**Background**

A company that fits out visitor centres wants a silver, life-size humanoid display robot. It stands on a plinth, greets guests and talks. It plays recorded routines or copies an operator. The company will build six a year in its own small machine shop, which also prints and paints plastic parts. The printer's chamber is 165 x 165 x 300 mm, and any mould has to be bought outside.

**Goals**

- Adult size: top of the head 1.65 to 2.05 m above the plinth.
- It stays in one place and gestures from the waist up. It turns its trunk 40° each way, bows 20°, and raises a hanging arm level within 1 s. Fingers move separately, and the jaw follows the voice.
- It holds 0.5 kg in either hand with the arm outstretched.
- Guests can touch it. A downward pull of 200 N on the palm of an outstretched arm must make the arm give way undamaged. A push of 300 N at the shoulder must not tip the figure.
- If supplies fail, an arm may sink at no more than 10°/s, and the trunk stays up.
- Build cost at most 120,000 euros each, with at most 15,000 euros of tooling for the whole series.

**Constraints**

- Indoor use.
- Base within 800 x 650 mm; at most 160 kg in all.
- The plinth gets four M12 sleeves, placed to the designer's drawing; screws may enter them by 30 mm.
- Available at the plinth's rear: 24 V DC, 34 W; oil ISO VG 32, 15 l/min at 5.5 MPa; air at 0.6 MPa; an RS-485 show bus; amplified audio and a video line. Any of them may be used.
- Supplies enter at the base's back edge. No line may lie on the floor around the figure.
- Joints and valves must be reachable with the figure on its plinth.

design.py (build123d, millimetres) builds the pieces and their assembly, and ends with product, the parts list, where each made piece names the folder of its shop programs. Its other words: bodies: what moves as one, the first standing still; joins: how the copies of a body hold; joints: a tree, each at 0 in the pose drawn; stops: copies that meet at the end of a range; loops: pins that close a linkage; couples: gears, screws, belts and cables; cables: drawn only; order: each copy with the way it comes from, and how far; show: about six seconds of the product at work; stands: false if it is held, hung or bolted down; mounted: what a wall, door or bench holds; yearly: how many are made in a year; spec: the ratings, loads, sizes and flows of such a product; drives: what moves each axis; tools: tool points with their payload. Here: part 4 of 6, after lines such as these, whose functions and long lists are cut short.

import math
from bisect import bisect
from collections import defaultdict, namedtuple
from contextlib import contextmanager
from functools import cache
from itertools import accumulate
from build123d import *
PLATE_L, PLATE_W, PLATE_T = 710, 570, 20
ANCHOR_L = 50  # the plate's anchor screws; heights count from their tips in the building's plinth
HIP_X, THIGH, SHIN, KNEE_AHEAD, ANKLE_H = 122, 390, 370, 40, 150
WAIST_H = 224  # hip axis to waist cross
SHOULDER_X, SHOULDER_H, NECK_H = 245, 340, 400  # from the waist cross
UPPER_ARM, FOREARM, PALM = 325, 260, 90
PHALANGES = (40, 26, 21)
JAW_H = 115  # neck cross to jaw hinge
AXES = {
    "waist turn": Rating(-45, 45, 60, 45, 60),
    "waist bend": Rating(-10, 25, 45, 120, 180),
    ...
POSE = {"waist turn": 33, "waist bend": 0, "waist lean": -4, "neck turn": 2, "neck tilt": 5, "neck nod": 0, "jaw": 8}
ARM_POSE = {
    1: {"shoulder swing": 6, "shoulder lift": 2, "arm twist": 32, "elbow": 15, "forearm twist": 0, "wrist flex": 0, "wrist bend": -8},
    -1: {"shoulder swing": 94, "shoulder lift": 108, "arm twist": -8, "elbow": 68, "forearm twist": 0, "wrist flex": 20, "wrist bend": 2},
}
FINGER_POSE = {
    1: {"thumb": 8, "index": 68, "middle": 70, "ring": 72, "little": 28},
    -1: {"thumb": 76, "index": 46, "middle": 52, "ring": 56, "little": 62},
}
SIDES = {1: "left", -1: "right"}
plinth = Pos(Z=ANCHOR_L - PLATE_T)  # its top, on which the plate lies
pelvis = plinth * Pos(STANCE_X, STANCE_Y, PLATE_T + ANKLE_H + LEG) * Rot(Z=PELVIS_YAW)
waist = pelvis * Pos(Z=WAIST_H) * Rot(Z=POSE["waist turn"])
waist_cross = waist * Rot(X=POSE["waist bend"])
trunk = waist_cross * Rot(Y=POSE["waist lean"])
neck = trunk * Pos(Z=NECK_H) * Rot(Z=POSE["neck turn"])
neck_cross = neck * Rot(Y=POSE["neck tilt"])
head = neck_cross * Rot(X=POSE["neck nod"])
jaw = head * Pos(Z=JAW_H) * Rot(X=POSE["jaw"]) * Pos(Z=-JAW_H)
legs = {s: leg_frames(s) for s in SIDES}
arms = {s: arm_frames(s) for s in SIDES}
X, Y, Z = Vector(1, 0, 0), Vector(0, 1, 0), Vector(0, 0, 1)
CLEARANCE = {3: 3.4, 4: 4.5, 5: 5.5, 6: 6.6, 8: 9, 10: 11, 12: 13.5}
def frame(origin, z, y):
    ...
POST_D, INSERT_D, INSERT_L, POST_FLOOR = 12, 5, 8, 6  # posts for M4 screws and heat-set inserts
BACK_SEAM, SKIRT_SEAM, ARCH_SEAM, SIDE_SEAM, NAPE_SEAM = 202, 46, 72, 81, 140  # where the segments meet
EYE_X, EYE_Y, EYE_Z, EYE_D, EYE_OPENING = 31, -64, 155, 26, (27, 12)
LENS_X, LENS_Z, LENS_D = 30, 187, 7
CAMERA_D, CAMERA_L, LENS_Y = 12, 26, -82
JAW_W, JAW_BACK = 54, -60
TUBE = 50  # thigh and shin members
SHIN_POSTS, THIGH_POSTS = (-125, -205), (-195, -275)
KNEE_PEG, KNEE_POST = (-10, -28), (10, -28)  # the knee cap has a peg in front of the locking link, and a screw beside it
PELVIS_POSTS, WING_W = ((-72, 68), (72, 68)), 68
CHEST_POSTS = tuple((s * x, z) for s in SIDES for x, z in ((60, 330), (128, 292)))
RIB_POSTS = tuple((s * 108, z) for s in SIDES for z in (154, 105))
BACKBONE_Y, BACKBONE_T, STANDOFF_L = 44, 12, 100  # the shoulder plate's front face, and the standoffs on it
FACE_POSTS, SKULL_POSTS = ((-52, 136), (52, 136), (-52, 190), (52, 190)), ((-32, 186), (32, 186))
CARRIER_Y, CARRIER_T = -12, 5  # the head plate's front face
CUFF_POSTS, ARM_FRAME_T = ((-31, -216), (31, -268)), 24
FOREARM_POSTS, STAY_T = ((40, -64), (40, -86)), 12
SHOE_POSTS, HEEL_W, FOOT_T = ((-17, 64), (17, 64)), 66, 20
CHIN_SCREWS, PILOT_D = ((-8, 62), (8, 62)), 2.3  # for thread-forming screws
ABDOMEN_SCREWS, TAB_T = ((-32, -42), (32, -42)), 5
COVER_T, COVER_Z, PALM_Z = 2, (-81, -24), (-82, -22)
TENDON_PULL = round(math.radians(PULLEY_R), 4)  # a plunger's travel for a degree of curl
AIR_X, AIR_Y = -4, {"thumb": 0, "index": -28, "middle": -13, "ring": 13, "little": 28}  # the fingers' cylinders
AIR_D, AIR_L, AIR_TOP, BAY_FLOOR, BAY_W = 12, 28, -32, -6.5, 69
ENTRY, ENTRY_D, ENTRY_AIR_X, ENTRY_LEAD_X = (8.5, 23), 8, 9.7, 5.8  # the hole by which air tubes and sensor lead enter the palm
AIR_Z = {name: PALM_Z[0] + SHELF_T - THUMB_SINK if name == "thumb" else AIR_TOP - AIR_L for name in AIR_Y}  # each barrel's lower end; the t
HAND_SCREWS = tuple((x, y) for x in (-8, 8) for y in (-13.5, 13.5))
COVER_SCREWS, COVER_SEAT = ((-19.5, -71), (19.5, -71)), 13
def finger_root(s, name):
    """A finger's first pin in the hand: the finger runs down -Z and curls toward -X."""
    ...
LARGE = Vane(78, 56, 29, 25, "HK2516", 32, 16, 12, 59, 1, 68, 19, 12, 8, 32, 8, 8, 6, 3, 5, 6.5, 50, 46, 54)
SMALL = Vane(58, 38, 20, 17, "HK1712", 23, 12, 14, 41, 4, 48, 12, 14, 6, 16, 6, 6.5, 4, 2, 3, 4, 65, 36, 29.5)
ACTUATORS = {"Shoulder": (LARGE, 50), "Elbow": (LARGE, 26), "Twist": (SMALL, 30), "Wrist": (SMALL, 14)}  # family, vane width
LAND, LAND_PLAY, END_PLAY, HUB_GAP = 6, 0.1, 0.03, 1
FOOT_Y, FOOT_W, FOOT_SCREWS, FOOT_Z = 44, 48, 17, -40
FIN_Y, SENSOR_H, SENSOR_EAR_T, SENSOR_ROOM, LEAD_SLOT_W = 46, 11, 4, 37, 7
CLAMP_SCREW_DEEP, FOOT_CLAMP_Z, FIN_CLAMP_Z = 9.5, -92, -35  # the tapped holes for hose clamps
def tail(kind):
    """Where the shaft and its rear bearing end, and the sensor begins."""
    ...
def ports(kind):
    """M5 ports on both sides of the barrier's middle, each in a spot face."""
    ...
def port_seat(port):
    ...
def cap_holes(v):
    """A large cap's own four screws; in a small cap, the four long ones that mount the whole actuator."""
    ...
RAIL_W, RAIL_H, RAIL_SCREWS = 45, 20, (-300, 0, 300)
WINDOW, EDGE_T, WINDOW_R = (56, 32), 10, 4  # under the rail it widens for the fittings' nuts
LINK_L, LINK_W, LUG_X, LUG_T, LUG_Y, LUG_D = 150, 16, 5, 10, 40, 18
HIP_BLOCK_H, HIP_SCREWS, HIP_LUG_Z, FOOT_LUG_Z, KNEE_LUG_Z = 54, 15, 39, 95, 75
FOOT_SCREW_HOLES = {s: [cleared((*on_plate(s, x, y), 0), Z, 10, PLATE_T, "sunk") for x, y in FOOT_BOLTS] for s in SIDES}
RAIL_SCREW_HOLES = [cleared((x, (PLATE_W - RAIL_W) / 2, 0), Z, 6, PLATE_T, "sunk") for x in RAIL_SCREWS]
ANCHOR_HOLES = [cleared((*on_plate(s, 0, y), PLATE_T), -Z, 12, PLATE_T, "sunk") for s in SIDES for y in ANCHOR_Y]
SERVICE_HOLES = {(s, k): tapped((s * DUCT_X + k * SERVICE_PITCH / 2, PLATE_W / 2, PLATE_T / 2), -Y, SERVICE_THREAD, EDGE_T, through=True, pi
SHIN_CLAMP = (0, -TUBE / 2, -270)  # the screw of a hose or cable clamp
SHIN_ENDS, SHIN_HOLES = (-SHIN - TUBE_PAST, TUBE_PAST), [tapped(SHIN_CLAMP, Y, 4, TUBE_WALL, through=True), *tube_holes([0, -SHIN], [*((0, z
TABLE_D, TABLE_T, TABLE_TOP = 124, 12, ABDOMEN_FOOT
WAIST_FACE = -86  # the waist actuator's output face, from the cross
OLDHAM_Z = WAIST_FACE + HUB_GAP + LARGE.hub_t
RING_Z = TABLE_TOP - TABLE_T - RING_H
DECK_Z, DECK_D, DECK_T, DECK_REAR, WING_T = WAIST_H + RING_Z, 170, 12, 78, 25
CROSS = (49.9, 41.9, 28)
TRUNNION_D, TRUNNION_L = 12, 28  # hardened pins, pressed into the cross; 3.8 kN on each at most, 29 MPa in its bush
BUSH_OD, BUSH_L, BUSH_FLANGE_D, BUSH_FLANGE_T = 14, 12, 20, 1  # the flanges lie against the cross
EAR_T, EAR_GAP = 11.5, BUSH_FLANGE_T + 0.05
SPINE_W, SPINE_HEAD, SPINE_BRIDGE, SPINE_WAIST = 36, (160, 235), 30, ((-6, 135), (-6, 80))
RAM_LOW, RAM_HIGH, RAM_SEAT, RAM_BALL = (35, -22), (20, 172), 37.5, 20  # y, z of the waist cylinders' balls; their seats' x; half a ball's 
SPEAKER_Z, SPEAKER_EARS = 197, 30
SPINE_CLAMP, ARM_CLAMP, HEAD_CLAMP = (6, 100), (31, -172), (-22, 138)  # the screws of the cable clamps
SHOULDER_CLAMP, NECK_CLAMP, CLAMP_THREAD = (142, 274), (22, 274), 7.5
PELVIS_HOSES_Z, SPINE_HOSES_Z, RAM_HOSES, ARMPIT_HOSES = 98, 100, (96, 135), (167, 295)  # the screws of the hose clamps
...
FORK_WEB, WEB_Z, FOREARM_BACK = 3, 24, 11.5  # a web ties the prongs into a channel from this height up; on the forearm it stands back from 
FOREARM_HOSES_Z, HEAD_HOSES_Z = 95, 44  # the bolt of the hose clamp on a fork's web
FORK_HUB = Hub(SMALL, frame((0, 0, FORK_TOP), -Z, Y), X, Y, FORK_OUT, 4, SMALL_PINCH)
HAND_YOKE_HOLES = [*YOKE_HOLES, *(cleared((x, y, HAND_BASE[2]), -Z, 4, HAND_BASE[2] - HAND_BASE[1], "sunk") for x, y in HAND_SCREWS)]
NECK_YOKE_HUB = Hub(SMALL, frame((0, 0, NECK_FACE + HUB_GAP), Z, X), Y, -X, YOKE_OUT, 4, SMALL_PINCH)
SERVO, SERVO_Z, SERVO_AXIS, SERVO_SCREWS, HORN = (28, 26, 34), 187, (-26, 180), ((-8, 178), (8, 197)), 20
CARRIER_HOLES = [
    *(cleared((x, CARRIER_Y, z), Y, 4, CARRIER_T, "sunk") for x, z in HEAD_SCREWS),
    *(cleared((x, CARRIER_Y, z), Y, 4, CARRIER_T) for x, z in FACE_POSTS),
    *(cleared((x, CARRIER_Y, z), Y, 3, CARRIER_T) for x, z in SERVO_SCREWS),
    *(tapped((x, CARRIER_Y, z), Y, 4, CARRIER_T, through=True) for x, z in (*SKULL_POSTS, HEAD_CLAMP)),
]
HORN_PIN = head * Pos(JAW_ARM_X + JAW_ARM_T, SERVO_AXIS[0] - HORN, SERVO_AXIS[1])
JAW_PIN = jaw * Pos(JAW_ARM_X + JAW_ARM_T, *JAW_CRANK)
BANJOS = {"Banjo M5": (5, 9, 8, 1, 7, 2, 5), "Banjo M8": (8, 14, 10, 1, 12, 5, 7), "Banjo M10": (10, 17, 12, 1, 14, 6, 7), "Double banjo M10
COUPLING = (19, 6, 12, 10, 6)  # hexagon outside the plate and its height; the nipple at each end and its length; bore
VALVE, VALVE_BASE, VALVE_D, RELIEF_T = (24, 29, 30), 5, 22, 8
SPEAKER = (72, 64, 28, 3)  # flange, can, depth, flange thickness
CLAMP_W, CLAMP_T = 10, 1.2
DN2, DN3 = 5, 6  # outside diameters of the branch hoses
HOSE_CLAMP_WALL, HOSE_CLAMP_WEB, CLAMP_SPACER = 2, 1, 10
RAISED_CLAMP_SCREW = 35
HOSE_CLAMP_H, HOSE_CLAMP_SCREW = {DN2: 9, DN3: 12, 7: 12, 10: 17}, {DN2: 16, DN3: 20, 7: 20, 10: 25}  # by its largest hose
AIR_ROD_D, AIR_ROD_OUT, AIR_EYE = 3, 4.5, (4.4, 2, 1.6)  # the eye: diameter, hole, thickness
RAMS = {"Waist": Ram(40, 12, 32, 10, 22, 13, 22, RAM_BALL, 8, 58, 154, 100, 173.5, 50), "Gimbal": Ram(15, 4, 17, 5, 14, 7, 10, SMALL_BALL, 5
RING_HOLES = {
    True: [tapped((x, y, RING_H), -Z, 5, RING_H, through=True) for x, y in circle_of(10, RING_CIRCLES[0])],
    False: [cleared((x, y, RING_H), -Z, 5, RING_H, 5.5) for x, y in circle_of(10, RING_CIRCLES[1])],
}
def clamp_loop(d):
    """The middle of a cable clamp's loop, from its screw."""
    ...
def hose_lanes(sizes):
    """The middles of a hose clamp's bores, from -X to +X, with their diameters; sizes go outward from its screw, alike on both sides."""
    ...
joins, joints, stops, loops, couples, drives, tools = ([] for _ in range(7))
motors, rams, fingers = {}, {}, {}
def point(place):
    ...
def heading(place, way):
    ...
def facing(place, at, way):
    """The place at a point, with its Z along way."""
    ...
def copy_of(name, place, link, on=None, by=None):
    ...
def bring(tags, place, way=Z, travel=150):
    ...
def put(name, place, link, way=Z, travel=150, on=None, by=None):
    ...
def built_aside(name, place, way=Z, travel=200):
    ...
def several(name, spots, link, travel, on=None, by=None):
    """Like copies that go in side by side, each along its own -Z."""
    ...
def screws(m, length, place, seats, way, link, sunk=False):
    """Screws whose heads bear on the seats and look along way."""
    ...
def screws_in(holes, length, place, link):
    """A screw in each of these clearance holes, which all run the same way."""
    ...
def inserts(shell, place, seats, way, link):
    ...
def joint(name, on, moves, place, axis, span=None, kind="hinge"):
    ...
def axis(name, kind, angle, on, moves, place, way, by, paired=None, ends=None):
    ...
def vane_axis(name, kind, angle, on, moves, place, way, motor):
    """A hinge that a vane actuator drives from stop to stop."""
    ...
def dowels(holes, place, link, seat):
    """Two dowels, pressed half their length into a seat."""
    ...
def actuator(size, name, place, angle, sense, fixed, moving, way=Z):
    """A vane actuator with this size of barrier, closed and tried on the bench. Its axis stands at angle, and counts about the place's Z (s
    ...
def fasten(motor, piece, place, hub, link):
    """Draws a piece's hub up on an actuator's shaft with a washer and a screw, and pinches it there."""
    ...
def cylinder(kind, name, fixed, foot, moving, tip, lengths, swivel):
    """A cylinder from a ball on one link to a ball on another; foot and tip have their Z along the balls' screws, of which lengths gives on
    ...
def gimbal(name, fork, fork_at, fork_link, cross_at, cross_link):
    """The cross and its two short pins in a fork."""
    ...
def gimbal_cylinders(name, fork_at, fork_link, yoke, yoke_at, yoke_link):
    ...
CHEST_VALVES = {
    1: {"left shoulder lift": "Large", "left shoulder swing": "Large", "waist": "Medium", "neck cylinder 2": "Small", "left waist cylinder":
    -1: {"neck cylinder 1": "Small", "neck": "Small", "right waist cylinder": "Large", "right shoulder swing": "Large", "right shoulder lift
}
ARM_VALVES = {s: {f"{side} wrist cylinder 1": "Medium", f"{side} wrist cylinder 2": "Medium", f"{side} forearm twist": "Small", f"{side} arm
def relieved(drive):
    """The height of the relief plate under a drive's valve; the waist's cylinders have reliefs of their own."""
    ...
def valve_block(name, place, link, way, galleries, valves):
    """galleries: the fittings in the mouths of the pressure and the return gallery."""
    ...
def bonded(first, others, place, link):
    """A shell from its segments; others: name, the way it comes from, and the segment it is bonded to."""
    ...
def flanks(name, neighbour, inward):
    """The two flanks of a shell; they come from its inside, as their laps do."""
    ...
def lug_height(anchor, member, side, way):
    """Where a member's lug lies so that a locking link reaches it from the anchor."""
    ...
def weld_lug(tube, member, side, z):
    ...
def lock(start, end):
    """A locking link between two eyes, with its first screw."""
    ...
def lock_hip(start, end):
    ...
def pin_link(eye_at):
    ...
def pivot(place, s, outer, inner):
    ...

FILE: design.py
def build_leg(s):
    leg, side = legs[s], SIDES[s]
    foot_eye, hip_eye, knee_eye = leg.foot * Pos(0, LUG_Y, FOOT_LUG_Z), leg.hip * Pos(0, -LUG_Y, HIP_LUG_Z), leg.thigh * Pos(0, LUG_Y, KNEE_LUG_Z - THIGH)
    ankle_z, knee_z, hip_z = lug_height(foot_eye, leg.shin, 1, 1), lug_height(knee_eye, leg.shin, 1, -1), lug_height(hip_eye, leg.thigh, -1, -1)
    with built_aside(f"{side} foot", leg.foot):
        put("Foot block", leg.foot, "base")
        lock(foot_eye, leg.shin * Pos(0, LUG_Y, ankle_z))
    screws_in(FOOT_SCREW_HOLES[s], 35, plinth, "base")
    with built_aside(f"{side} shin", leg.shin):
        tube = put("Shin tube", leg.shin, "base")
        ankle_eye, shin_eye = (weld_lug(tube, leg.shin, 1, z) for z in (ankle_z, knee_z))
    pivot(leg.shin * Pos(Z=-SHIN), s, "Ankle", "Ankle")
    pin_link(ankle_eye)
    with built_aside(f"{side} thigh", leg.thigh):
        tube = put("Thigh tube", leg.thigh, "base")
        put("Knee tang", leg.thigh * Pos(Z=-THIGH), "base", -Z, 60, tube, "weld")
        weld_lug(tube, leg.thigh, 1, KNEE_LUG_Z - THIGH)
        thigh_eye = weld_lug(tube, leg.thigh, -1, hip_z)
    lock(knee_eye, shin_eye)
    pin_link(shin_eye)
    pivot(leg.shin, s, "Knee", "Knee")
    put("Hip block", leg.hip, "base", travel=60)
    lock_hip(hip_eye, thigh_eye)
    pin_link(thigh_eye)
    pivot(leg.hip, s, "Hip", "Ankle")


def bushed(name, place, link, way, cross):
    """A fork of the waist, with a bush pressed into each ear from inside."""
    fork = put(name, place, link)
    for s in SIDES:
        put("Waist bush", facing(place, s * way * (cross / 2 + EAR_GAP - BUSH_FLANGE_T), s * way), link, -Z, BUSH_L + 2, fork, "press")


def trunnions(cross, way, flush):
    """Two pins, pressed into the cross until they are flush with the ears."""
    for s in SIDES:
        put("Waist trunnion", facing(waist_cross, s * way * (flush - TRUNNION_L), s * way), "waist cross", travel=TRUNNION_L + 2, on=cross, by="press")


def build_waist():
    put("Pelvis frame", pelvis, "base")
    screws_in([h for h in PELVIS_HOLES if h.d == CLEARANCE[8]], 35, pelvis, "base")
    hub = pelvis * Pos(Z=WAIST_H + WAIST_FACE)
    with built_aside("waist drive", hub):
        motor = actuator("Waist", "waist", hub, POSE["waist turn"], 1, "base", "waist")
        fasten(motor, put("Waist hub", waist, "waist", travel=40), waist, WAIST_HUB, "waist")
    vane_axis("waist turn", "waist turn", POSE["waist turn"], "base", "waist", waist, Z, motor)
    screws_in([h for h in PELVIS_HOLES if h.d == CLEARANCE[4]], 45, pelvis, "base")
    put("Oldham disc", waist * Pos(Z=OLDHAM_Z), "waist", travel=20)
    bring([copy_of("Roller ring outer", pelvis * Pos(Z=DECK_Z), "base"), copy_of("Roller ring inner", waist * Pos(Z=RING_Z), "waist")], pelvis)
    screws_in(RING_HOLES[False], 25, pelvis * Pos(Z=DECK_Z), "base")
    with built_aside("turntable", waist):
        bushed("Turntable", waist, "waist", X, CROSS[0])
    screws_in(TURNTABLE_HOLES[:8], 20, waist, "waist")
    cross = put("Waist cross", waist_cross, "waist cross")
    trunnions(cross, X, RAM_SEAT)
    with built_aside("spine", trunk):
        bushed("Spine", trunk, "trunk", Y, CROSS[1])
    trunnions(cross, Y, SPINE_Y)
    clamp_lines("spine")
    ends = {s: [facing(link, (s * (RAM_SEAT + RAM_BALL), *at), s * X) for link, at in ((waist, RAM_LOW), (trunk, RAM_HIGH))] for s in SIDES}
    pair = [cylinder("Waist", f"{side} waist cylinder", "waist", ends[s][0], "trunk", ends[s][1], [50, 50], 28) for s, side in SIDES.items()]
    axis("waist bend", "waist bend", POSE["waist bend"], "waist", "waist cross", waist, X, pair[0], "waist lean")
    axis("waist lean", "waist lean", POSE["waist lean"], "waist cross", "trunk", waist_cross, Y, pair[1], "waist bend")
    put("Abdomen", waist, "waist", -Y)
    screws(4, 12, waist, [(x, y, TABLE_TOP + TAB_T) for x, y in ABDOMEN_SCREWS], Z, "waist")


def backbone_holes(m):
    return [h for h in BACKBONE_HOLES if h.kind == "drill" and h.d == CLEARANCE[m]]


CHEST_MANIFOLDS = {s: trunk * Pos(s * MANIFOLD_AT[0], BACKBONE_Y - MANIFOLD[1] / 2, MANIFOLD_AT[1]) for s in SIDES}
CARDS = [trunk * frame((x, BACKBONE_REAR + SPACER_L, CARD_Z), Y, Z) for x in CARD_X]
SPEAKER_AT = trunk * frame((0, -SPINE_Y, SPEAKER_Z), -Y, Z)


def build_trunk():
    plate = put("Shoulder plate", trunk, "trunk", Y)
    dowels(sum(SWING_DOWELS.values(), []), trunk, "trunk", plate)
    screws_in(backbone_holes(8), 25, trunk, "trunk")
    clamp_lines("shoulder plate")
    for s, side in SIDES.items():
        valve_block(f"{side} chest", CHEST_MANIFOLDS[s], "trunk", -Y, ("Banjo M10", "Double banjo M10")[::s], CHEST_VALVES[s])
    screws_in(backbone_holes(5), 20, trunk, "trunk")
    for card in CARDS:
        several("Card spacer", [card * Pos(x, y, -SPACER_L) for x, y in CARD_HOLES], "trunk", 10)
        put("Valve card", card, "trunk", travel=10)
        screws(3, 16, card, [(x, y, CARD[2]) for x, y in CARD_HOLES], Z, "trunk")
    put("Loudspeaker", SPEAKER_AT, "trunk", travel=40)
    screws(4, 10, SPEAKER_AT, [(s * SPEAKER_EARS, s * SPEAKER_EARS, SPEAKER[3]) for s in SIDES], Z, "trunk")


NECK_AT = trunk * Pos(Z=NECK_H + NECK_FACE) * Rot(Z=180)


def build_head():
    bracket = put("Neck bracket", trunk * Pos(Z=NECK_SEAT), "trunk", -Y)
    dowels(seat_dowels(NECK_SEAT, -Z), trunk, "trunk", bracket)
    screws_in(backbone_holes(6), 20, trunk, "trunk")
    motor = actuator("Wrist", "neck", NECK_AT, POSE["neck turn"], 1, "trunk", "neck")
    vane_axis("neck turn", "neck turn", POSE["neck turn"], "trunk", "neck", neck, Z, motor)
    screws_in(cap_holes(SMALL), 60, NECK_AT, "trunk")
    yoke_at, fork_at = neck * Rot(Z=90), head * Rot(Z=90)
    yoke = put("Neck yoke", yoke_at, "neck")
    fasten(motor, yoke, yoke_at, NECK_YOKE_HUB, "neck")
    with built_aside("head frame", neck):
        fork = put("Head fork", fork_at, "head")
        gimbal("neck", fork, fork_at, "head", neck_cross * Rot(Z=90), "neck cross")
    pair = gimbal_cylinders("neck", fork_at, "head", yoke, yoke_at, "neck")
    axis("neck tilt", "neck tilt", POSE["neck tilt"], "neck", "neck cross", neck, Y, pair[0], "neck nod")
    axis("neck nod", "neck nod", POSE["neck nod"], "neck cross", "head", neck_cross, X, pair[1], "neck tilt")
    clamp_lines("neck")
    put("Head plate", head, "head", -Y)
    screws_in(CARRIER_HOLES[:4], 12, head, "head")
    horn_at = head * Pos(0, *SERVO_AXIS)
    servo = [copy_of("Jaw servo", head, "head"), copy_of("Jaw servo horn", horn_at, "jaw horn")]
    bring(servo, head, -Y, 40)
    screws(3, 10, head, [(x, CARRIER_Y + CARRIER_T, z) for x, z in SERVO_SCREWS], Y, "head")
    with built_aside("jaw", jaw, -Y, 80):
        lever = put("Jaw lever", jaw, "jaw")
        put("Insert M3", facing(JAW_PIN, (0, 0, 0), X), "jaw", travel=8, on=lever, by="press")
        put("Jaw", jaw, "jaw", -Y, 20)
        several("Tapping screw", [facing(jaw, (x, JAW_BACK + 4, z), Y) for x, z in CHIN_SCREWS], "jaw", 12)
    put("Dowel 5x50", facing(head, (-25, 0, JAW_H), X), "head", travel=55, on=fork, by="press")
    put("Jaw pushrod", Plane(origin=HORN_PIN.position, x_dir=JAW_PIN.position - HORN_PIN.position, z_dir=heading(head, X)).location, "jaw pushrod", travel=10)
    for pin, link in ((HORN_PIN, "jaw horn"), (JAW_PIN, "jaw")):
        put("Pushrod screw", facing(pin, (0, 0, 0), X), link, travel=12)
    axis("jaw", "jaw", POSE["jaw"], "head", "jaw", head * Pos(Z=JAW_H), X, servo)
    joint("jaw horn", "head", "jaw horn", horn_at, X, [-18, 26])
    joint("jaw pushrod", "jaw horn", "jaw pushrod", HORN_PIN, X, [-30, 30])
    loops.append({"between": ["jaw pushrod", "jaw"], "at": point(JAW_PIN), "axis": heading(head, X)})


def build_finger(s, name):
    """Three links on pins. The tendon curls the first, a crossed cord makes each of the others follow it, and a stretched elastic cord opens them."""
    finger, curl = f"{SIDES[s]} {name}", FINGER_POSE[s][name]
    links, place = [], arms[s].hand * finger_root(s, name)
    for part, length in zip(("base", "middle", "tip"), PHALANGES):
        place = place * Rot(Y=curl)
        links.append((f"{finger} {part}", f"Finger {part}", place))
        place = place * Pos(Z=-length)
    barrel = arms[s].hand * Pos(s * AIR_X, AIR_Y[name], AIR_Z[name]) * (Pos() if name == "thumb" else Pos(Z=AIR_L) * Rot(X=180))
    plunger = barrel * Pos(Z=AIR_L + AIR_ROD_OUT + TENDON_PULL * (AXES["finger"].high - curl))
    unit = [copy_of("Finger cylinder", barrel, f"{SIDES[s]} hand"), copy_of("Finger plunger", plunger, f"{finger} plunger")]
    bring(unit, arms[s].hand, s * X, 30)
    with built_aside(finger, links[0][2], -Z, 20):
        last = put(links[0][1], links[0][2], links[0][0])
        for (before, _, _), (link, piece, place) in zip(links, links[1:]):
            tag = put(piece, place, link, -Z, 20)
            put("Spring pin 3x16", facing(place, (0, -8, 0), Y), before, travel=20, on=last, by="press")
            last = tag
    span = [-curl, AXES["finger"].high - curl]
    axis(finger, "thumb" if name == "thumb" else "finger", curl, f"{SIDES[s]} hand", links[0][0], links[0][2], Y, unit)
    for (before, _, _), (link, _, place) in zip(links, links[1:]):
        joint(link, before, link, place, Y, span)
        couples.append({"follows": link, "drive": finger, "ratio": 1, "cable": True})
    joint(f"{finger} plunger", f"{SIDES[s]} hand", f"{finger} plunger", barrel, -Z, [TENDON_PULL * end for end in span], "slide")
    couples.append({"follows": f"{finger} plunger", "drive": finger, "ratio": TENDON_PULL, "cable": True})
    fingers[s, name] = links, barrel, plunger


def build_hand(s, yoke_at):
    side, place = SIDES[s], arms[s].hand
    link = f"{side} hand"
    palm = put(f"{side.title()} palm", place, link)
    inserts(palm, place, [(x, y, PALM_Z[1]) for x, y in HAND_SCREWS], Z, link)
    yoke = put("Hand yoke", yoke_at, link)
    screws_in(HAND_YOKE_HOLES[-4:], 12, yoke_at, link)
    put(f"{side.title()} palm cover", place, link, -s * X, 30, palm, "glue")
    for name in FINGER_POSE[s]:
        build_finger(s, name)
    put("Spring pin 3x16", facing(place * finger_root(s, "thumb"), (0, -8, 0), Y), link, -s * Z, 20, palm, "press")
    for k in SIDES:
        put("Spring pin 3x36", facing(place, (0, 3 * k, -PALM), k * Y), link, travel=42, on=palm, by="press")
    put(f"{side.title()} hand back", place, link, s * X, 30)
    several("Tapping screw", [facing(place, (s * (COVER_SEAT + 1.6), y, z), s * X) for y, z in COVER_SCREWS], link, 12)
    tools.append({"on": palm, "at": point(place * Pos(-s * 30, 0, -PALM)), "payload_kg": 0.5})
    return yoke


def arm_actuators(s):
    """The output face of each vane actuator of an arm."""
    arm = arms[s]
    return {
        "shoulder swing": trunk * frame((s * (SHOULDER_X - SWING_FACE), 0, SHOULDER_H), s * X, Y),
        "shoulder lift": arm.shoulder * frame((0, -LIFT_FACE, 0), -Y, -Z),
        "arm twist": arm.shoulder * frame((0, 0, -TWIST_FACE), -Z, Y),
        "elbow": arm.upper * frame((-s * ELBOW_FACE, 0, -UPPER_ARM), -s * X, Z),
        "forearm twist": arm.fore * frame((0, 0, -FOREARM_HUB), -Z, Y),
    }


ARM_MANIFOLDS = {s: arms[s].upper * Pos(Z=ARM_MANIFOLD_Z) * Rot(Z=180) for s in SIDES}


def build_arm(s):
    arm, side, angle, face = arms[s], SIDES[s], ARM_POSE[s], arm_actuators(s)
    yoke, shoulder, upper, fore, fork, cross, hand = (f"{side} {link}" for link in ("yoke", "shoulder", "upper arm", "forearm", "fork", "wrist cross", "hand"))
    flip = Rot(Z=0 if s > 0 else 180)

    def drive(size, name, sense, fixed, moving, way, hinge):
        motor = actuator(size, f"{side} {name}", face[name], angle[name], sense, fixed, moving, way)
        vane_axis(f"{side} {name}", name, angle[name], *hinge, motor)
        return motor

    motor = drive("Swing", "shoulder swing", -s, "trunk", yoke, -Y, ("trunk", yoke, arm.yoke, -X))
    screws_in([h for h in backbone_holes(4)[:8] if h.at.X * s > 0], 20, trunk, "trunk")
    bent_at = arm.yoke * Rot(Y=0 if s > 0 else 180)
    bent = put("Shoulder yoke", bent_at, yoke, X, 40)
    fasten(motor, bent, bent_at, YOKE_HUBS[0], yoke)
    motor = drive("Lift", "shoulder lift", -s, shoulder, yoke, -Z, (yoke, shoulder, arm.yoke, -s * Y))
    washer = fasten(motor, bent, bent_at, YOKE_HUBS[1], yoke)
    put("Shoulder boss", face["shoulder lift"] * Pos(Z=HUB_GAP + LARGE.hub_t), yoke, travel=20, on=washer, by="press")
    spacer_at = arm.shoulder * Pos(Z=-FOOT_Y - SPACER_H)
    with built_aside(f"{side} spacer", spacer_at, -Z, 40):
        spacer = put("Arm spacer", spacer_at, shoulder)
        for holes in SPACER_DOWELS:
            dowels(holes, spacer_at, shoulder, spacer)
    motor = drive("Twist", "arm twist", -s, shoulder, upper, Z, (shoulder, upper, arm.shoulder, s * Z))
    screws_in(cap_holes(SMALL), 100, face["arm twist"], shoulder)
    fasten(motor, put("Arm frame", arm.upper, upper, -Z, 40), arm.upper, ARM_FRAME_HUB, upper)
    valve_block(f"{side} arm", ARM_MANIFOLDS[s], upper, -Z, ["Gallery plug"] * 2, ARM_VALVES[s])
    screws_in(ARM_FRAME_HOLES[4:6], 20, arm.upper, upper)
    put("Air valve block", arm.upper * Pos(0, -ARM_FRAME_Y, AIR_BLOCK_Z), upper, -Y, 30)
    screws(3, 20, arm.upper, [(x, 4 - ARM_FRAME_Y - AIR_BLOCK[1], AIR_BLOCK_Z + z) for x, z in AIR_BLOCK_EARS], -Y, upper)
    motor = drive("Elbow", "elbow", s, upper, fore, -Y, (upper, fore, arm.fore, -X))
    for holes in (ARM_FRAME_HOLES[:2], ARM_FRAME_HOLES[2:4]):
        screws_in(holes, 25, arm.upper, upper)
    bracket = put("Elbow bracket", arm.fore * flip, fore, -X, 90)
    dowels(seat_dowels(BRACKET_Z - BRACKET_T, Z), arm.fore, fore, bracket)
    fasten(motor, bracket, arm.fore * flip, ELBOW_HUB, fore)
    put("Elbow plate", arm.fore * flip * ELBOW_COVER, fore, travel=20)
    screws_in(ELBOW_PLATE_HOLES, 12, arm.fore * flip * ELBOW_COVER, fore)
    motor = drive("Wrist", "forearm twist", -s, fore, fork, Z, (fore, fork, arm.fore, s * Z))
    screws_in(cap_holes(SMALL), 60, face["forearm twist"], fore)
    fork_at, yoke_at = arm.twist * Pos(Z=-FOREARM) * flip, arm.hand * flip
    prongs = put("Forearm fork", fork_at, fork, -Z, 40)
    fasten(motor, prongs, fork_at, FORK_HUB, fork)
    gimbal(f"{side} wrist", prongs, fork_at, fork, arm.cross * flip, cross)
    with built_aside(hand, arm.hand, -Z):
        hand_yoke = build_hand(s, yoke_at)
    pair = gimbal_cylinders(f"{side} wrist", fork_at, fork, hand_yoke, yoke_at, hand)
    axis(f"{side} wrist flex", "wrist flex", angle["wrist flex"], fork, cross, arm.cross, s * Y, pair[0], f"{side} wrist bend")
    axis(f"{side} wrist bend", "wrist bend", angle["wrist bend"], cross, hand, arm.cross, -X, pair[1], f"{side} wrist flex")


# The clamps that take the pull off a harness where it crosses a joint. way: the harness's way along the place's Y; step: when the clamp goes on
CableClamp = namedtuple("CableClamp", "link place way step", defaults=["last"])
CLAMPS = {
    ("main cable", 8): [CableClamp("base", legs[1].shin * frame(SHIN_CLAMP, -Y, Z), 1), CableClamp("trunk", trunk * frame((SPINE_W / 2, *SPINE_CLAMP), X, Z), 1, "spine")],
    ("head harness", 5): [CableClamp("trunk", trunk * frame((NECK_CLAMP[0], BACKBONE_Y, NECK_CLAMP[1]), -Y, Z), 1), CableClamp("head", head * frame((HEAD_CLAMP[0], CARRIER_Y, HEAD_CLAMP[1]), -Y, -Z), -1)],
    **{
        (f"{side} arm harness", 6): [
            CableClamp("trunk", trunk * frame((s * SHOULDER_CLAMP[0], BACKBONE_REAR, SHOULDER_CLAMP[1]), Y, -s * Z), -s),
            CableClamp(f"{side} upper arm", arms[s].upper * frame((-ARM_FRAME_T / 2, *ARM_CLAMP), -X, Y), -1),
        ]
        for s, side in SIDES.items()
    },
}

# A hose is clamped on each side of the joints that it crosses, so that its fittings take neither bending nor pull. The clamps stand in the order in which
# the hoses pass them; they run along the place's Y, and are named from its -X to its +X. web: it is bolted through a fork's web; raised: it stands on a spacer.
HoseClamp = namedtuple("HoseClamp", "link place sizes hoses web step raised", defaults=[False, "last", False])

HOSE_CLAMPS = [
    HoseClamp("base", legs[-1].shin * frame(SHIN_CLAMP, -Y, Z), (10,), ["return main", "pressure main"]),
    HoseClamp("base", pelvis * frame((0, DECK_REAR, PELVIS_HOSES_Z), Y, Z), (10, DN3), ["waist A", "return main", "pressure main", "waist B"]),
    HoseClamp("trunk", trunk * frame((0, SPINE_Y, SPINE_HOSES_Z), Y, Z), (10, DN3), ["waist A", "return main", "pressure main", "waist B"]),
    HoseClamp("trunk", NECK_AT * frame((0, FIN_Y, FIN_CLAMP_Z), Y, Z), (DN2, DN2), [f"neck cylinder {hose}" for hose in ("1 A", "1 B", "2 B", "2 A")]),
    HoseClamp("head", head * frame((0, -FORK_HALF, HEAD_HOSES_Z), -Y, Z), (DN2, DN2), [f"neck cylinder {hose}" for hose in ("1 A", "1 B", "2 B", "2 A")], web=True, step="neck"),
]


def arm_hose_clamps(s):
    arm, side, face = arms[s], SIDES[s], arm_actuators(s)
    upper, fork_at = f"{side} upper arm", arm.twist * Pos(Z=-FOREARM) * Rot(Z=0 if s > 0 else 180)

    def hoses(*names):
        return [f"{side} {name}" for name in names]

    elbow = hoses("forearm twist A", "wrist cylinder 1 A", "wrist cylinder 1 B", "wrist cylinder 2 B", "wrist cylinder 2 A", "forearm twist B")
    return [
        HoseClamp("trunk", trunk * frame((s * RAM_HOSES[0], BACKBONE_Y, RAM_HOSES[1]), -Y, -Z) * Rot(Z=-s * RAM_HOSES_SLANT), (DN3,), hoses("waist cylinder A", "waist cylinder B")[::s]),
        HoseClamp("trunk", trunk * frame((s * ARMPIT_HOSES[0], BACKBONE_Y, ARMPIT_HOSES[1]), -Y, s * X), (7, DN3), hoses("shoulder lift A", "arm pressure", "arm return", "shoulder lift B")[::s], step="shoulder plate"),
        HoseClamp(upper, arm.upper * frame((ARM_FRAME_T / 2 + CLAMP_SPACER, *SUPPLY_HOSES), X, -Y - Z), (7,), hoses("arm return", "arm pressure"), raised=True),
        HoseClamp(upper, arm.upper * frame((0, ARM_FRAME_Y, TWIST_HOSES_Z), Y, Z), (DN2,), hoses("arm twist A", "arm twist B")),
        HoseClamp(f"{side} shoulder", face["shoulder lift"] * frame((0, FOOT_Y, FOOT_CLAMP_Z), Y, Z), (DN2, DN3), hoses("shoulder lift A", "arm twist A", "arm twist B", "shoulder lift B")),
        HoseClamp(upper, arm.upper * frame((0, ARM_FRAME_Y, ELBOW_HOSES_Z), Y, -Z), (DN2, DN2, DN2), elbow),
        HoseClamp(f"{side} forearm", face["forearm twist"] * frame((0, FIN_Y, FIN_CLAMP_Z), Y, Z), (DN2, DN2, DN2), elbow),
        HoseClamp(f"{side} fork", fork_at * frame((-FOREARM_BACK, 0, FOREARM_HOSES_Z), -X, -Z), (DN2, DN2), elbow[1:-1], web=True),
    ]


HOSE_CLAMPS += [clamp for s in SIDES for clamp in arm_hose_clamps(s)]


def hose_clamp_name(sizes):
    return "Hose clamp " + " and ".join(f"{2 * sizes.count(d)}x{d}" for d in dict.fromkeys(sizes))


def clamp_lines(step):
    """Hoses and harness are laid and clamped last before the shells, or at an earlier step where a later part covers their clamp."""
    for (_, d), clamps in CLAMPS.items():
        for c in (c for c in clamps if c.step == step):
            put(f"Cable clamp {d}", c.place, c.link, travel=12)
            screws(4, 8, c.place, [(0, 0, 2 * CLAMP_T)], Z, c.link)
    for c in (c for c in HOSE_CLAMPS if c.step == step):
        high = HOSE_CLAMP_H[max(c.sizes)]
        if c.raised:
            put("Clamp spacer", c.place * Pos(Z=-CLAMP_SPACER), c.link, travel=5)
        put(hose_clamp_name(c.sizes), c.place, c.link, travel=12)
        screws(4, RAISED_CLAMP_SCREW if c.raised else HOSE_CLAMP_SCREW[max(c.sizes)], c.place, [(0, 0, high)], Z, c.link)
        if c.web:
            put("Nut M4", facing(c.place, (0, 0, -FORK_WEB), -Z), c.link, travel=10)


def dress_limbs(s):
    leg, arm, side = legs[s], arms[s], SIDES[s].title()
    for name, place, posts in (("Shoe", leg.foot, SHOE_POSTS), ("Knee cap", leg.shin, [KNEE_POST])):
        with built_aside(f"{side} {name}".lower(), place, -Y, 220):
            inserts(put(name, place, "base"), place, [(x, -TUBE / 2, z) for x, z in posts], Y, "base")
    put("Heel", leg.foot, "base", Y, 180)
    screws(4, 65, leg.foot, [(x, TUBE / 2 + POST_FLOOR, z) for x, z in SHOE_POSTS], Y, "base")
    screws_in(SHIN_HOLES[-1:], 55, leg.shin, "base")
    for limb, place, posts, patch, way in (("shin", leg.shin, SHIN_POSTS, "Ankle guard", Y - Z), ("thigh", leg.thigh, THIGH_POSTS, "Thigh panel", Y)):
        front = f"{side} {limb} front"
        with built_aside(front.lower(), place, -Y):
            shell = bonded(front, [(patch, way, front)], place, "base")[front]
            inserts(shell, place, [(0, -TUBE / 2, z) for z in posts], Y, "base")
        put(f"{side} {limb} rear", place, "base", Y)
        screws(4, 65, place, [(0, TUBE / 2 + POST_FLOOR, z) for z in posts], Y, "base")
    for limb, place, link, posts, t, length in (("cuff", arm.upper, "upper arm", CUFF_POSTS, ARM_FRAME_T, 35), ("forearm", arm.fore, "forearm", FOREARM_POSTS, STAY_T, 25)):
        link = f"{SIDES[s]} {link}"
        with built_aside(f"{SIDES[s]} {limb} inner", place, -s * X, 80):
            inserts(put(f"{side} {limb} inner", place, link), place, [(-s * t / 2, y, z) for y, z in posts], s * X, link)
        put(f"{side} {limb} outer", place, link, s * X, 80)
        screws(4, length, place, [(s * (t / 2 + POST_FLOOR), y, z) for y, z in posts], s * X, link)


def dress_body():
    with built_aside("pelvis front", pelvis, -Y):
        shell = bonded("Pelvis front", flanks("hip shell", "Pelvis front", Y), pelvis, "base")["Pelvis front"]
        inserts(shell, pelvis, [(x, -WING_W / 2, z) for x, z in PELVIS_POSTS], Y, "base")
    with built_aside("seat", pelvis, Y):
        bonded("Seat shell", flanks("seat shell", "Seat shell", -Y), pelvis, "base")
    screws(4, 80, pelvis, [(x, WING_W / 2 + POST_FLOOR, z) for x, z in PELVIS_POSTS], Y, "base")
    skirts = [(f"{side.title()} skirt", s * X - Y - Z, f"{side.title()} ribs") for s, side in SIDES.items()]
    for middle, flank, more, posts in (("Chest", "pectoral", [], CHEST_POSTS), ("Sternum", "ribs", skirts, RIB_POSTS)):
        with built_aside(middle.lower(), trunk, -Y, 250):
            shells = bonded(middle, flanks(flank, middle, Y) + more, trunk, "trunk")
            for x, z in posts:
                shell = shells[middle if abs(x) < SIDE_SEAM else f"{SIDES[1 if x > 0 else -1].title()} {flank}"]
                inserts(shell, trunk, [(x, BACKBONE_Y - STANDOFF_L, z)], Y, "trunk")
            several("Standoff", [facing(trunk, (x, BACKBONE_Y - STANDOFF_L, z), Y) for x, z in posts], "trunk", 10)
    for middle, flank, posts in (("Lower back", "loin", RIB_POSTS), ("Upper back", "shoulder blade", CHEST_POSTS)):
        with built_aside(middle.lower(), trunk, Y):
            bonded(middle, flanks(flank, middle, -Y), trunk, "trunk")
        screws(4, 25, trunk, [(x, BACKBONE_REAR + POST_FLOOR, z) for x, z in posts], Y, "trunk")


def dress_head():
    with built_aside("face", head, -Y):
        face = put("Face shell", head, "head")
        inserts(face, head, [(x, CARRIER_Y, z) for x, z in FACE_POSTS], Y, "head")
        several("Eye", [facing(head, (s * EYE_X, EYE_Y, EYE_Z), Y) for s in SIDES], "head", 40, face, "glue")
        for s, name in ((1, "Camera"), (-1, "Microphone")):
            put(name, facing(head, (s * LENS_X, LENS_Y, LENS_Z), -Y), "head", -Z, 30, face, "glue")
    screws(4, 12, head, [(x, CARRIER_Y + CARRIER_T, z) for x, z in FACE_POSTS], Y, "head")
    with built_aside("skull", head, Y + Z * 0.5):
        bonded("Skull cap", [("Nape", -Y - Z * 0.5, "Skull cap")], head, "head")
    screws(4, 12, head, [(x, CARRIER_Y + CARRIER_T + POST_FLOOR, z) for x, z in SKULL_POSTS], Y, "head")


put("Floor plate", plinth, "base")
put("Rail", plinth * Pos(0, (PLATE_W - RAIL_W) / 2, PLATE_T), "base")
screws_in(RAIL_SCREW_HOLES, 30, plinth, "base")
SERVICES = {(1, 1): "Cable connector", (1, -1): "Air coupling", (-1, 1): "Oil coupling", (-1, -1): "Oil coupling"}
for service, fitting in SERVICES.items():
    put(fitting, plinth * frame(SERVICE_HOLES[service].at, -Y, X), "base", -Z, 35)
for hand_side in SIDES:
    build_leg(hand_side)
build_waist()
build_trunk()
build_head()
for hand_side in SIDES:
    build_arm(hand_side)
clamp_lines("last")
for anchor_hole in ANCHOR_HOLES:  # into sleeves in the building's plinth; the shoes then hide them
    screws_in([anchor_hole], ANCHOR_L, plinth, "base")
for hand_side in SIDES:
    dress_limbs(hand_side)
dress_head()
dress_body()


# Each line has the length for the whole range of the joints that it crosses.
# A line leaves an end along the place's Z (radius 0), sideways from a ring of that radius, or any way from a splice (None)
End = namedtuple("End", "link place radius")
HOSE, GREY_LEAD, BLACK_LEAD, AIR_LINE = "black rubber", "grey plastic", "black plastic", "#3b4a45 plastic"
# The oil hoses, by outside diameter: build, bore, working and burst pressure in MPa, and least bend radius
# They are bought made up to length, and the ferrules crimped on their ends are not drawn
Hose = namedtuple("Hose", "build bore working burst bend")
OIL_HOSES = {
    DN2: Hose("polyamide core, aramid braid", 2, 40, 160, 15),  # neck, arm twists, forearm twists and wrists
    DN3: Hose("PTFE core, stainless braid", 3, 20, 60, 20),  # waist, shoulders and elbows
    7: Hose("PTFE core, stainless braid", 3.5, 20, 60, 20),  # to the arms' manifolds
    8: Hose("PTFE core, stainless braid", 4.8, 20, 60, 30),  # between the chest's manifolds
    10: Hose("PTFE core, stainless braid", 6.4, 20, 60, 30),  # mains
}
BRAID, LINER = "#d8d8d0 plastic", "white plastic"  # braided polyethylene (UHMWPE) line of 400 N, which carries 43 N at most; PTFE tube
FRAMES = {"plate": ("base", plinth), "pelvis": ("base", pelvis), "trunk": ("trunk", trunk), "head": ("head", head)}
for s, side in SIDES.items():
    FRAMES |= {f"{side} {link}": ("base", getattr(legs[s], link)) for link in ("foot", "shin", "thigh")}
    FRAMES |= {f"{side} {link}": (f"{side} {link}", place) for link, place in (("shoulder", arms[s].shoulder), ("upper arm", arms[s].upper), ("forearm", arms[s].fore), ("fork", arms[s].twist), ("hand", arms[s].hand))}


def splice(link, *at):
    return End(link, FRAMES[link][1] * Pos(*at), None)


def plug(link, place, at, way):
    return End(link, facing(place, at, way), 0)


def banjo_end(link, place, at, way, name="Banjo M5", eye=0):
    _, d, eye_h, *_ = BANJOS[name]
    return End(link, facing(place, at, way) * Pos(Z=(eye + 0.5) * eye_h), d / 2)


def drive_ends(name):
    """The two ports and the sensor of an actuator or a cylinder."""
    if name in rams:
        kind, line = rams[name]
        r = RAMS[kind]
        return [End(f"{name} barrel", line * Pos(Z=z), r.od / 2) for z in (r.start + 8, r.end - 24, r.start + 24)]
    kind, place, link, *_ = motors[name]
    v = ACTUATORS[kind][0]
    sensor = End(link, place * Pos(Z=tail(kind) - 8), v.sensor / 2) if v is LARGE else plug(link, place, (0, -v.sensor / 2 - 4, tail(kind) - v.recess / 2), -Y)
    return [*(banjo_end(link, place, port_seat(port), -port.way) for port in ports(kind)), sensor]


def card_end(card, name):
    return plug("trunk", card, (*CARD_PLUGS[name], CARD[2] + 9), Z)


def gallery_end(s, k, eye=0):
    return banjo_end("trunk", CHEST_MANIFOLDS[s], gallery_mouth(k), -Z, "Banjo M10", eye)


def supply_end(link, place, k):
    return banjo_end(link, place, supply_mouth(k), -X, "Banjo M8")


def coupling_end(s, k, x=0):
    return plug("base", plinth * Pos(X=x), SERVICE_HOLES[s, k].at - Y * (EDGE_T + COUPLING[3]), -Y)


def valve_lines(block_name, link, place, valves, card, joint_at):
    """All that runs to and from one manifold: its card's harness, and each station's hoses and leads."""
    lines = {f"{block_name} harness": (6, GREY_LEAD, card_end(card, "harness"), joint_at)}
    for (s, z), (name, size) in zip(STATIONS, valves.items()):
        *sides, sensor = drive_ends(name)
        for k, letter, port in zip(SIDES, "AB", sides):
            lines[f"{name} {letter}"] = (DN3 if size == "Large" or name == "waist" else DN2, HOSE, banjo_end(link, place, branch_mouth(s, z, k), -Y), port)
        lines[f"{name} valve"] = (2, BLACK_LEAD, joint_at, End(link, place * station(s, z) * Pos(Z=relieved(name) + VALVE[2] - 8), VALVE_D / 2))
        lines[f"{name} sensor"] = (2, GREY_LEAD, joint_at, sensor)
    return lines


MAIN_SPLICE, HEAD_SPLICE = splice("trunk", 24, 76, 165), splice("head", -30, -32, 176)
LINES = {  # diameter, finish, from, to
    "main cable": (8, BLACK_LEAD, coupling_end(1, 1), MAIN_SPLICE),
    "card supply": (4, BLACK_LEAD, MAIN_SPLICE, card_end(CARDS[0], "in")),
    **{f"card link {k}": (4, BLACK_LEAD, card_end(a, "out"), card_end(b, "in")) for k, (a, b) in enumerate(zip(CARDS, CARDS[1:]), 1)},
    "speaker lead": (3, BLACK_LEAD, MAIN_SPLICE, End("trunk", SPEAKER_AT * Pos(Z=12), SPEAKER[1] / 2)),
    "head harness": (5, BLACK_LEAD, MAIN_SPLICE, HEAD_SPLICE),
    "servo lead": (3, BLACK_LEAD, HEAD_SPLICE, plug("head", head, (0, SERVO_AXIS[0], SERVO_Z - SERVO[2] / 2), -Z)),
    **{f"{name} lead": (2, BLACK_LEAD, HEAD_SPLICE, plug("head", head, (s * LENS_X, LENS_Y + CAMERA_L, LENS_Z), Y)) for s, name in ((1, "camera"), (-1, "microphone"))},
}
for k, oil in ((1, "pressure"), (-1, "return")):
    LINES[f"{oil} main"] = (10, HOSE, coupling_end(-1, k), gallery_end(-k, k, eye=1))
    LINES[f"{oil} crossover"] = (8, HOSE, gallery_end(-1, k), gallery_end(1, k))
    LINES |= {f"{side} arm {oil}": (7, HOSE, supply_end("trunk", CHEST_MANIFOLDS[s], k), supply_end(f"{side} upper arm", ARM_MANIFOLDS[s], k)) for s, side in SIDES.items()}
for s, side in SIDES.items():
    upper, air_y = f"{side} upper arm", -ARM_FRAME_Y - AIR_BLOCK[1] / 2
    arm_splice = splice(upper, -38, 0, -166)
    LINES |= valve_lines(f"{side} chest", "trunk", CHEST_MANIFOLDS[s], CHEST_VALVES[s], CARDS[3 if s > 0 else 0], splice("trunk", s * 100, -48, 262))
    LINES |= valve_lines(f"{side} arm", upper, ARM_MANIFOLDS[s], ARM_VALVES[s], CARDS[2 if s > 0 else 1], arm_splice)
    LINES[f"{side} air"] = (4, AIR_LINE, coupling_end(1, -1, 2.5 * s), plug(upper, arms[s].upper, (-s * 7, air_y, AIR_BLOCK_Z + AIR_BLOCK[2] / 2), Z))
    LINES[f"{side} air valves"] = (3, BLACK_LEAD, arm_splice, plug(upper, arms[s].upper, (s * 7, air_y, AIR_BLOCK_Z + AIR_BLOCK[2] / 2), Z))
    for name, d, finish, below, x in (("air", 5, AIR_LINE, 12, ENTRY_AIR_X), ("sensors", 2, GREY_LEAD, 19, ENTRY_LEAD_X)):
        LINES[f"{side} finger {name}"] = (d, finish, plug(upper, arms[s].upper, (-s * AIR_BLOCK[0] / 2, air_y, AIR_BLOCK_Z - below), -s * X), plug(f"{side} hand", arms[s].hand, (s * x, ENTRY[1], AIR_TOP), Z))


DOWNWARD = ("waist A", "waist B")  # these run against the mains, whose clamps they share


def passes(name):
    """The clamps that a line passes, in turn: link, the middle of its bore, and the way along the place's Y."""
    d = LINES[name][0]
    found = [(link, place * Pos(clamp_loop(d)), way) for link, place, way, _ in CLAMPS.get((name, d), ())]
    found += [(c.link, c.place * Pos(hose_lanes(c.sizes)[c.hoses.index(name)][0]), 1) for c in HOSE_CLAMPS if name in c.hoses]
    return [(link, place, -way) for link, place, way in reversed(found)] if name in DOWNWARD else found


def stretches(name):
    """A line's stretches, from its start through its clamps to its end."""
    _, _, start, end = LINES[name]
    mouths = [plug(link, place, Y * k * way * CLAMP_W / 2, Y * k * way) for link, place, way in passes(name) for k in (-1, 1)]
    ends = [start, *mouths, end]
    return {f"{name} {k + 1}" if mouths else name: pair for k, pair in enumerate(zip(ends[::2], ends[1::2]))}


# The points that each line passes, link by link
WAYS = {
    "main cable 1": {"plate": [(53, 238, 7), (50, 166, 6), (47, -23, 6), (65, -67, 6), (99, -80, 7), (125, -79, 18)], "left foot": [(6, -47, 68)]},
    "main cable 2": {"left thigh": [(35, -46, -353), (-6, -52, -222)], "pelvis": [(26, 108, 89)]},
    "main cable 3": {"trunk": [(24, 36, 148), (22, 59, 162)]},
    "card supply": {"trunk": [(-49, 101, 235)]},
    "card link 1": {"trunk": [(-28, 91, 273)]},
    "card link 2": {"trunk": [(13, 103, 285)]},
    "card link 3": {"trunk": [(90, 99, 273)]},
    "speaker lead": {"trunk": [(33, 68, 168), (47, 16, 183)]},
    "head harness 1": {"trunk": [(42, 42, 182), (44, 35, 222)]},
    "head harness 2": {"trunk": [(50, 6, 331)], "head": [(-39, -38, 71)]},
    "head harness 3": {"head": [(-30, -24, 165)]},
    "servo lead": {"head": [(-31, -32, 132)]},
    "camera lead": {"head": [(-17, -39, 181)]},
    "microphone lead": {"head": [(-30, -41, 182)]},
    "pressure main 1": {"plate": [(-28, 232, 7), (-33, 167, 8), (-31, 1, 7), (-51, -56, 8), (-96, -70, 6), (-153, -74, 17)], "right foot": [(-8, -81, 36), (14, -51, 114)]},
    "pressure main 2": {"right thigh": [(41, -31, -301), (27, 31, -162)], "pelvis": [(-62, 67, -14)]},
    "pressure main 3": {"pelvis": [(-13, 89, 130)], "trunk": [(-30, 102, -28)]},
    "pressure main 4": {"trunk": [(-37, 51, 167)]},
    "pressure crossover": {"trunk": [(-14, 55, 185)]},
    "left arm pressure 1": {"trunk": [(77, 35, 287), (131, 40, 307), (136, 40, 306)]},
    "left arm pressure 2": {"trunk": [(206, 10, 301), (207, 2, 300)], "left shoulder": [(-59, -29, -79), (-61, 9, -115), (-34, 46, -124)]},
    "left arm pressure 3": {"left upper arm": [(29, 2, -175)]},
    "right arm pressure 1": {"trunk": [(-136, 35, 288), (-143, 37, 296)]},
    "right arm pressure 2": {"right shoulder": [(-13, 103, -69)]},
    "right arm pressure 3": {"right upper arm": [(29, 2, -175)]},
    "return main 1": {"plate": [(-53, 239, 8), (-51, 166, 7), (-44, 1, 7), (-65, -40, 8), (-97, -53, 6), (-130, -54, 15)], "right foot": [(-9, -49, 31), (2, -49, 90)]},
    "return main 2": {"right thigh": [(6, -45, -211), (24, -39, -185)], "pelvis": [(-76, 22, -6), (-52, 82, 23), (-14, 97, 44)]},
    "return main 3": {"pelvis": [(1, 91, 134)], "trunk": [(-11, 104, -28)]},
    "return main 4": {"trunk": [(23, 58, 150), (32, 61, 158), (90, 27, 175)]},
    "return crossover": {"trunk": [(9, -32, 141)]},
    "left arm return 1": {"trunk": [(86, 23, 299), (125, 35, 302)]},
    "left arm return 2": {"left shoulder": [(32, 122, -41)]},
    "left arm return 3": {"left upper arm": [(29, 16, -182)]},
    "right arm return 1": {"trunk": [(-137, 26, 283), (-145, 33, 287)]},
    "right arm return 2": {"right shoulder": [(-32, 104, -118)]},
    "right arm return 3": {"right upper arm": [(29, 16, -182)]},
    "left chest harness": {"trunk": [(86, 97, 200), (63, 96, 190), (51, 73, 181), (67, 33, 180), (76, -6, 199)]},
    "left shoulder swing A": {"trunk": [(134, -7, 252), (144, -1, 261), (143, 16, 296)]},
    "left shoulder swing B": {"trunk": [(167, 4, 271), (173, 40, 365)]},
    "left shoulder swing valve": {"trunk": [(134, -29, 264)]},
    "left shoulder swing sensor": {"trunk": [(87, -32, 289)]},
    "left shoulder lift A 1": {"trunk": [(79, -8, 269), (56, 12, 281), (62, 31, 299), (129, 34, 312)]},
    "left shoulder lift A 2": {"trunk": [(194, 36, 306), (208, 27, 290)], "left shoulder": [(-39, 33, -75), (-44, 49, -90), (-43, 67, -92), (-31, 85, -78), (-17, 79, -58)]},
    "left shoulder lift A 3": {"left shoulder": [(-32, 9, -63), (-33, 6, -65), (-38, -22, -73), (-41, -36, -67), (-46, -45, -44), (-45, -30, -23), (-41, -16, -20)]},
    "left shoulder lift B 1": {"trunk": [(154, -9, 259), (169, -4, 250), (172, 18, 227), (158, 30, 221), (138, 38, 231), (132, 39, 255)]},
    "left shoulder lift B 2": {"trunk": [(198, 38, 268), (222, 51, 222), (235, 67, 215), (257, 87, 238)]},
    "left shoulder lift B 3": {"left shoulder": [(30, 15, -59), (33, 11, -62), (38, -2, -71), (32, -27, -76), (26, -43, -66), (26, -51, -50), (31, -47, -32), (36, -35, -23), (38, -19, -21)]},
    "left shoulder lift valve": {"trunk": [(101, -47, 262)]},
    "left shoulder lift sensor": {"left shoulder": [(-44, -5, -68), (-22, 58, -61)]},
    "waist A 1": {"trunk": [(100, -13, 186), (36, 17, 151), (32, 29, 140)]},
    "waist A 2": {"pelvis": [(-46, 67, 188), (7, 101, 145)]},
    "waist A 3": {"pelvis": [(27, 76, 47), (36, 51, 42), (35, 26, 74)]},
    "waist B 1": {"trunk": [(104, -9, 162), (59, 52, 143), (44, 53, 147), (-14, 37, 132)]},
    "waist B 2": {"trunk": [(-56, 82, 32)]},
    "waist B 3": {"pelvis": [(-34, 78, 48), (-45, 50, 43), (-37, 25, 72)]},
    "waist valve": {"trunk": [(133, -20, 240)]},
    "waist sensor": {"trunk": [(85, -24, 247), (69, 13, 194), (71, 36, 180), (69, 44, 166)], "pelvis": [(-19, 84, 202), (52, 67, 44)]},
    "neck cylinder 2 A 1": {"trunk": [(36, -32, 273)]},
    "neck cylinder 2 A 2": {"trunk": [(14, -49, 340), (39, -1, 373)], "head": [(15, -11, 26)]},
    "neck cylinder 2 A 3": {"head": [(30, -5, 107)]},
    "neck cylinder 2 B 1": {"trunk": [(44, -19, 269)]},
    "neck cylinder 2 B 2": {"trunk": [(9, -48, 343), (33, -3, 376)], "head": [(7, -14, 25)]},
    "neck cylinder 2 B 3": {"head": [(-24, -4, 85), (-32, 28, 85), (2, 38, 69)]},
    "neck cylinder 2 valve": {"trunk": [(66, -14, 253)]},
    "neck cylinder 2 sensor": {"head": [(31, 5, -19), (40, 0, 95)]},
    "left waist cylinder A 1": {"trunk": [(94, -8, 195), (124, 19, 166), (120, 30, 157)]},
    "left waist cylinder A 2": {"trunk": [(96, 34, 110), (102, 19, 92), (107, 6, 85), (108, -7, 79), (95, -25, 63), (81, -23, 48), (77, -19, 44)]},
    "left waist cylinder B 1": {"trunk": [(129, -13, 223), (158, -1, 207), (150, 28, 180), (103, 40, 160)]},
    "left waist cylinder B 2": {"trunk": [(91, 38, 96), (99, 32, 81), (104, 17, 69), (95, -9, 69), (75, -16, 88), (65, -3, 100)]},
    "left waist cylinder valve": {"trunk": [(75, -18, 238)]},
    "left waist cylinder sensor": {"trunk": [(94, -39, 106)]},
    "left arm harness 1": {"trunk": [(48, 100, 214), (50, 101, 215)]},
    "left arm harness 2": {"trunk": [(157, 64, 313), (191, 57, 327)], "left shoulder": [(-32, 69, -18), (-78, 104, -116)], "left upper arm": [(-19, 70, -146)]},
    "left arm harness 3": {"left upper arm": [(-23, 9, -163), (-33, 2, -165)]},
    "left wrist cylinder 1 A 1": {"left upper arm": [(-28, 29, -199), (-31, 32, -216)]},
    "left wrist cylinder 1 A 2": {"left forearm": [(0, 53, 45), (16, 93, 23), (15, 91, -7), (-2, 58, -36)]},
    "left wrist cylinder 1 A 3": {"left forearm": [(-15, 49, -92), (-44, 38, -110), (-53, 13, -111)]},
    "left wrist cylinder 1 A 4": {"left fork": [(-16, -7, -187), (-22, 14, -195), (-22, 30, -185), (-3, 31, -151)]},
    "left wrist cylinder 1 B 1": {"left upper arm": [(-24, 30, -210), (-25, 37, -221), (-19, 43, -231), (-12, 44, -239), (-8, 43, -246)]},
    "left wrist cylinder 1 B 2": {"left upper arm": [(33, 90, -315)]},
    "left wrist cylinder 1 B 3": {"left forearm": [(-19, 54, -122), (-38, 35, -128), (-35, 7, -130)]},
    "left wrist cylinder 1 B 4": {"left fork": [(-22, -4, -189), (-24, 1, -197), (-23, 13, -204), (-18, 22, -205), (-5, 29, -201), (0, 29, -199)]},
    "left wrist cylinder 1 valve": {"left upper arm": [(-45, 0, -169)]},
    "left wrist cylinder 1 sensor": {"left upper arm": [(-23, 41, -198)], "left forearm": [(25, 50, -87)]},
    "left wrist cylinder 2 A 1": {"left upper arm": [(-29, 27, -219), (-59, 13, -206), (-48, 31, -168), (-20, 50, -177), (-7, 55, -193), (11, 49, -229)]},
    "left wrist cylinder 2 A 2": {"left forearm": [(51, 89, 19), (12, 52, -56), (12, 51, -63)]},
    "left wrist cylinder 2 A 3": {"left forearm": [(-4, 50, -105), (-20, 48, -109), (-36, 33, -110), (-34, 11, -118), (-29, 6, -125)]},
    "left wrist cylinder 2 A 4": {"left fork": [(-15, 6, -198), (-15, -25, -203), (-12, -39, -176), (2, -34, -150)]},
    "left wrist cylinder 2 B 1": {"left upper arm": [(-35, 28, -225), (-46, 41, -169), (0, 63, -206)]},
    "left wrist cylinder 2 B 2": {"left upper arm": [(8, 46, -280)], "left forearm": [(44, 91, 15), (7, 55, -49)]},
    "left wrist cylinder 2 B 3": {"left forearm": [(-11, 46, -103), (-25, 40, -105), (-36, 25, -104), (-26, -4, -119), (-20, -5, -128)]},
    "left wrist cylinder 2 B 4": {"left fork": [(-32, 1, -202), (-34, -6, -209), (-17, -34, -213), (1, -36, -200)]},
    "left wrist cylinder 2 valve": {"left upper arm": [(-50, -13, -193)]},
    "left wrist cylinder 2 sensor": {"left upper arm": [(-40, 11, -182)], "left forearm": [(-10, 49, -13), (-27, 27, -66)], "left fork": [(8, 19, -150)]},
    "left forearm twist A 1": {"left upper arm": [(-43, 26, -232), (-60, 24, -204), (-54, 40, -186), (-37, 58, -194), (-30, 60, -207), (-27, 54, -226)]},
    "left forearm twist A 2": {"left upper arm": [(-13, 48, -285), (7, 98, -334)], "left forearm": [(-12, 51, -45)]},
    "left forearm twist A 3": {"left forearm": [(-28, 53, -107), (-45, 28, -125), (-42, 7, -113), (-33, 7, -95)]},
    "left forearm twist B 1": {"left upper arm": [(-29, 29, -251), (-40, 35, -232), (-25, 40, -212), (5, 42, -217)]},
    "left forearm twist B 2": {"left upper arm": [(26, 51, -289), (60, 88, -339)], "left forearm": [(22, 50, -51)]},
    "left forearm twist B 3": {"left forearm": [(29, 52, -111), (45, 22, -133), (47, 2, -120), (36, 2, -97)]},
    "left forearm twist valve": {"left upper arm": [(-44, -13, -183), (-52, -13, -225)]},
    "left forearm twist sensor": {"left upper arm": [(-29, 35, -192), (3, 56, -250), (5, 63, -335), (-15, -18, -365), (-22, -43, -344)]},
    "left arm twist A 1": {"left upper arm": [(39, 35, -248), (36, 54, -264), (19, 64, -264), (1, 62, -235), (0, 53, -223)]},
    "left arm twist A 2": {"left shoulder": [(14, 67, -142), (-3, 72, -54)]},
    "left arm twist A 3": {"left shoulder": [(-10, 34, -53), (-19, 26, -62), (-25, 24, -70)]},
    "left arm twist B 1": {"left upper arm": [(27, 29, -226), (27, 49, -251), (8, 60, -252), (-3, 61, -242), (-8, 58, -228)]},
    "left arm twist B 2": {"left shoulder": [(7, 67, -125), (1, 78, -114)]},
    "left arm twist B 3": {"left shoulder": [(10, 34, -53), (18, 27, -60), (23, 25, -65)]},
    "left arm twist valve": {"left upper arm": [(-1, -10, -172), (24, -9, -173)]},
    "left arm twist sensor": {"left upper arm": [(-18, -29, -138)], "left shoulder": [(9, -40, -83), (8, -36, -74)]},
    "left elbow A": {"left upper arm": [(39, 24, -260), (52, -10, -277), (35, -29, -289), (26, -31, -293)]},
    "left elbow B": {"left upper arm": [(37, 31, -252), (50, 43, -269), (34, 50, -300), (6, 35, -301)]},
    "left elbow valve": {"left upper arm": [(-8, 49, -182)]},
    "left elbow sensor": {"left upper arm": [(-37, -23, -168), (14, -45, -178), (17, -43, -198)]},
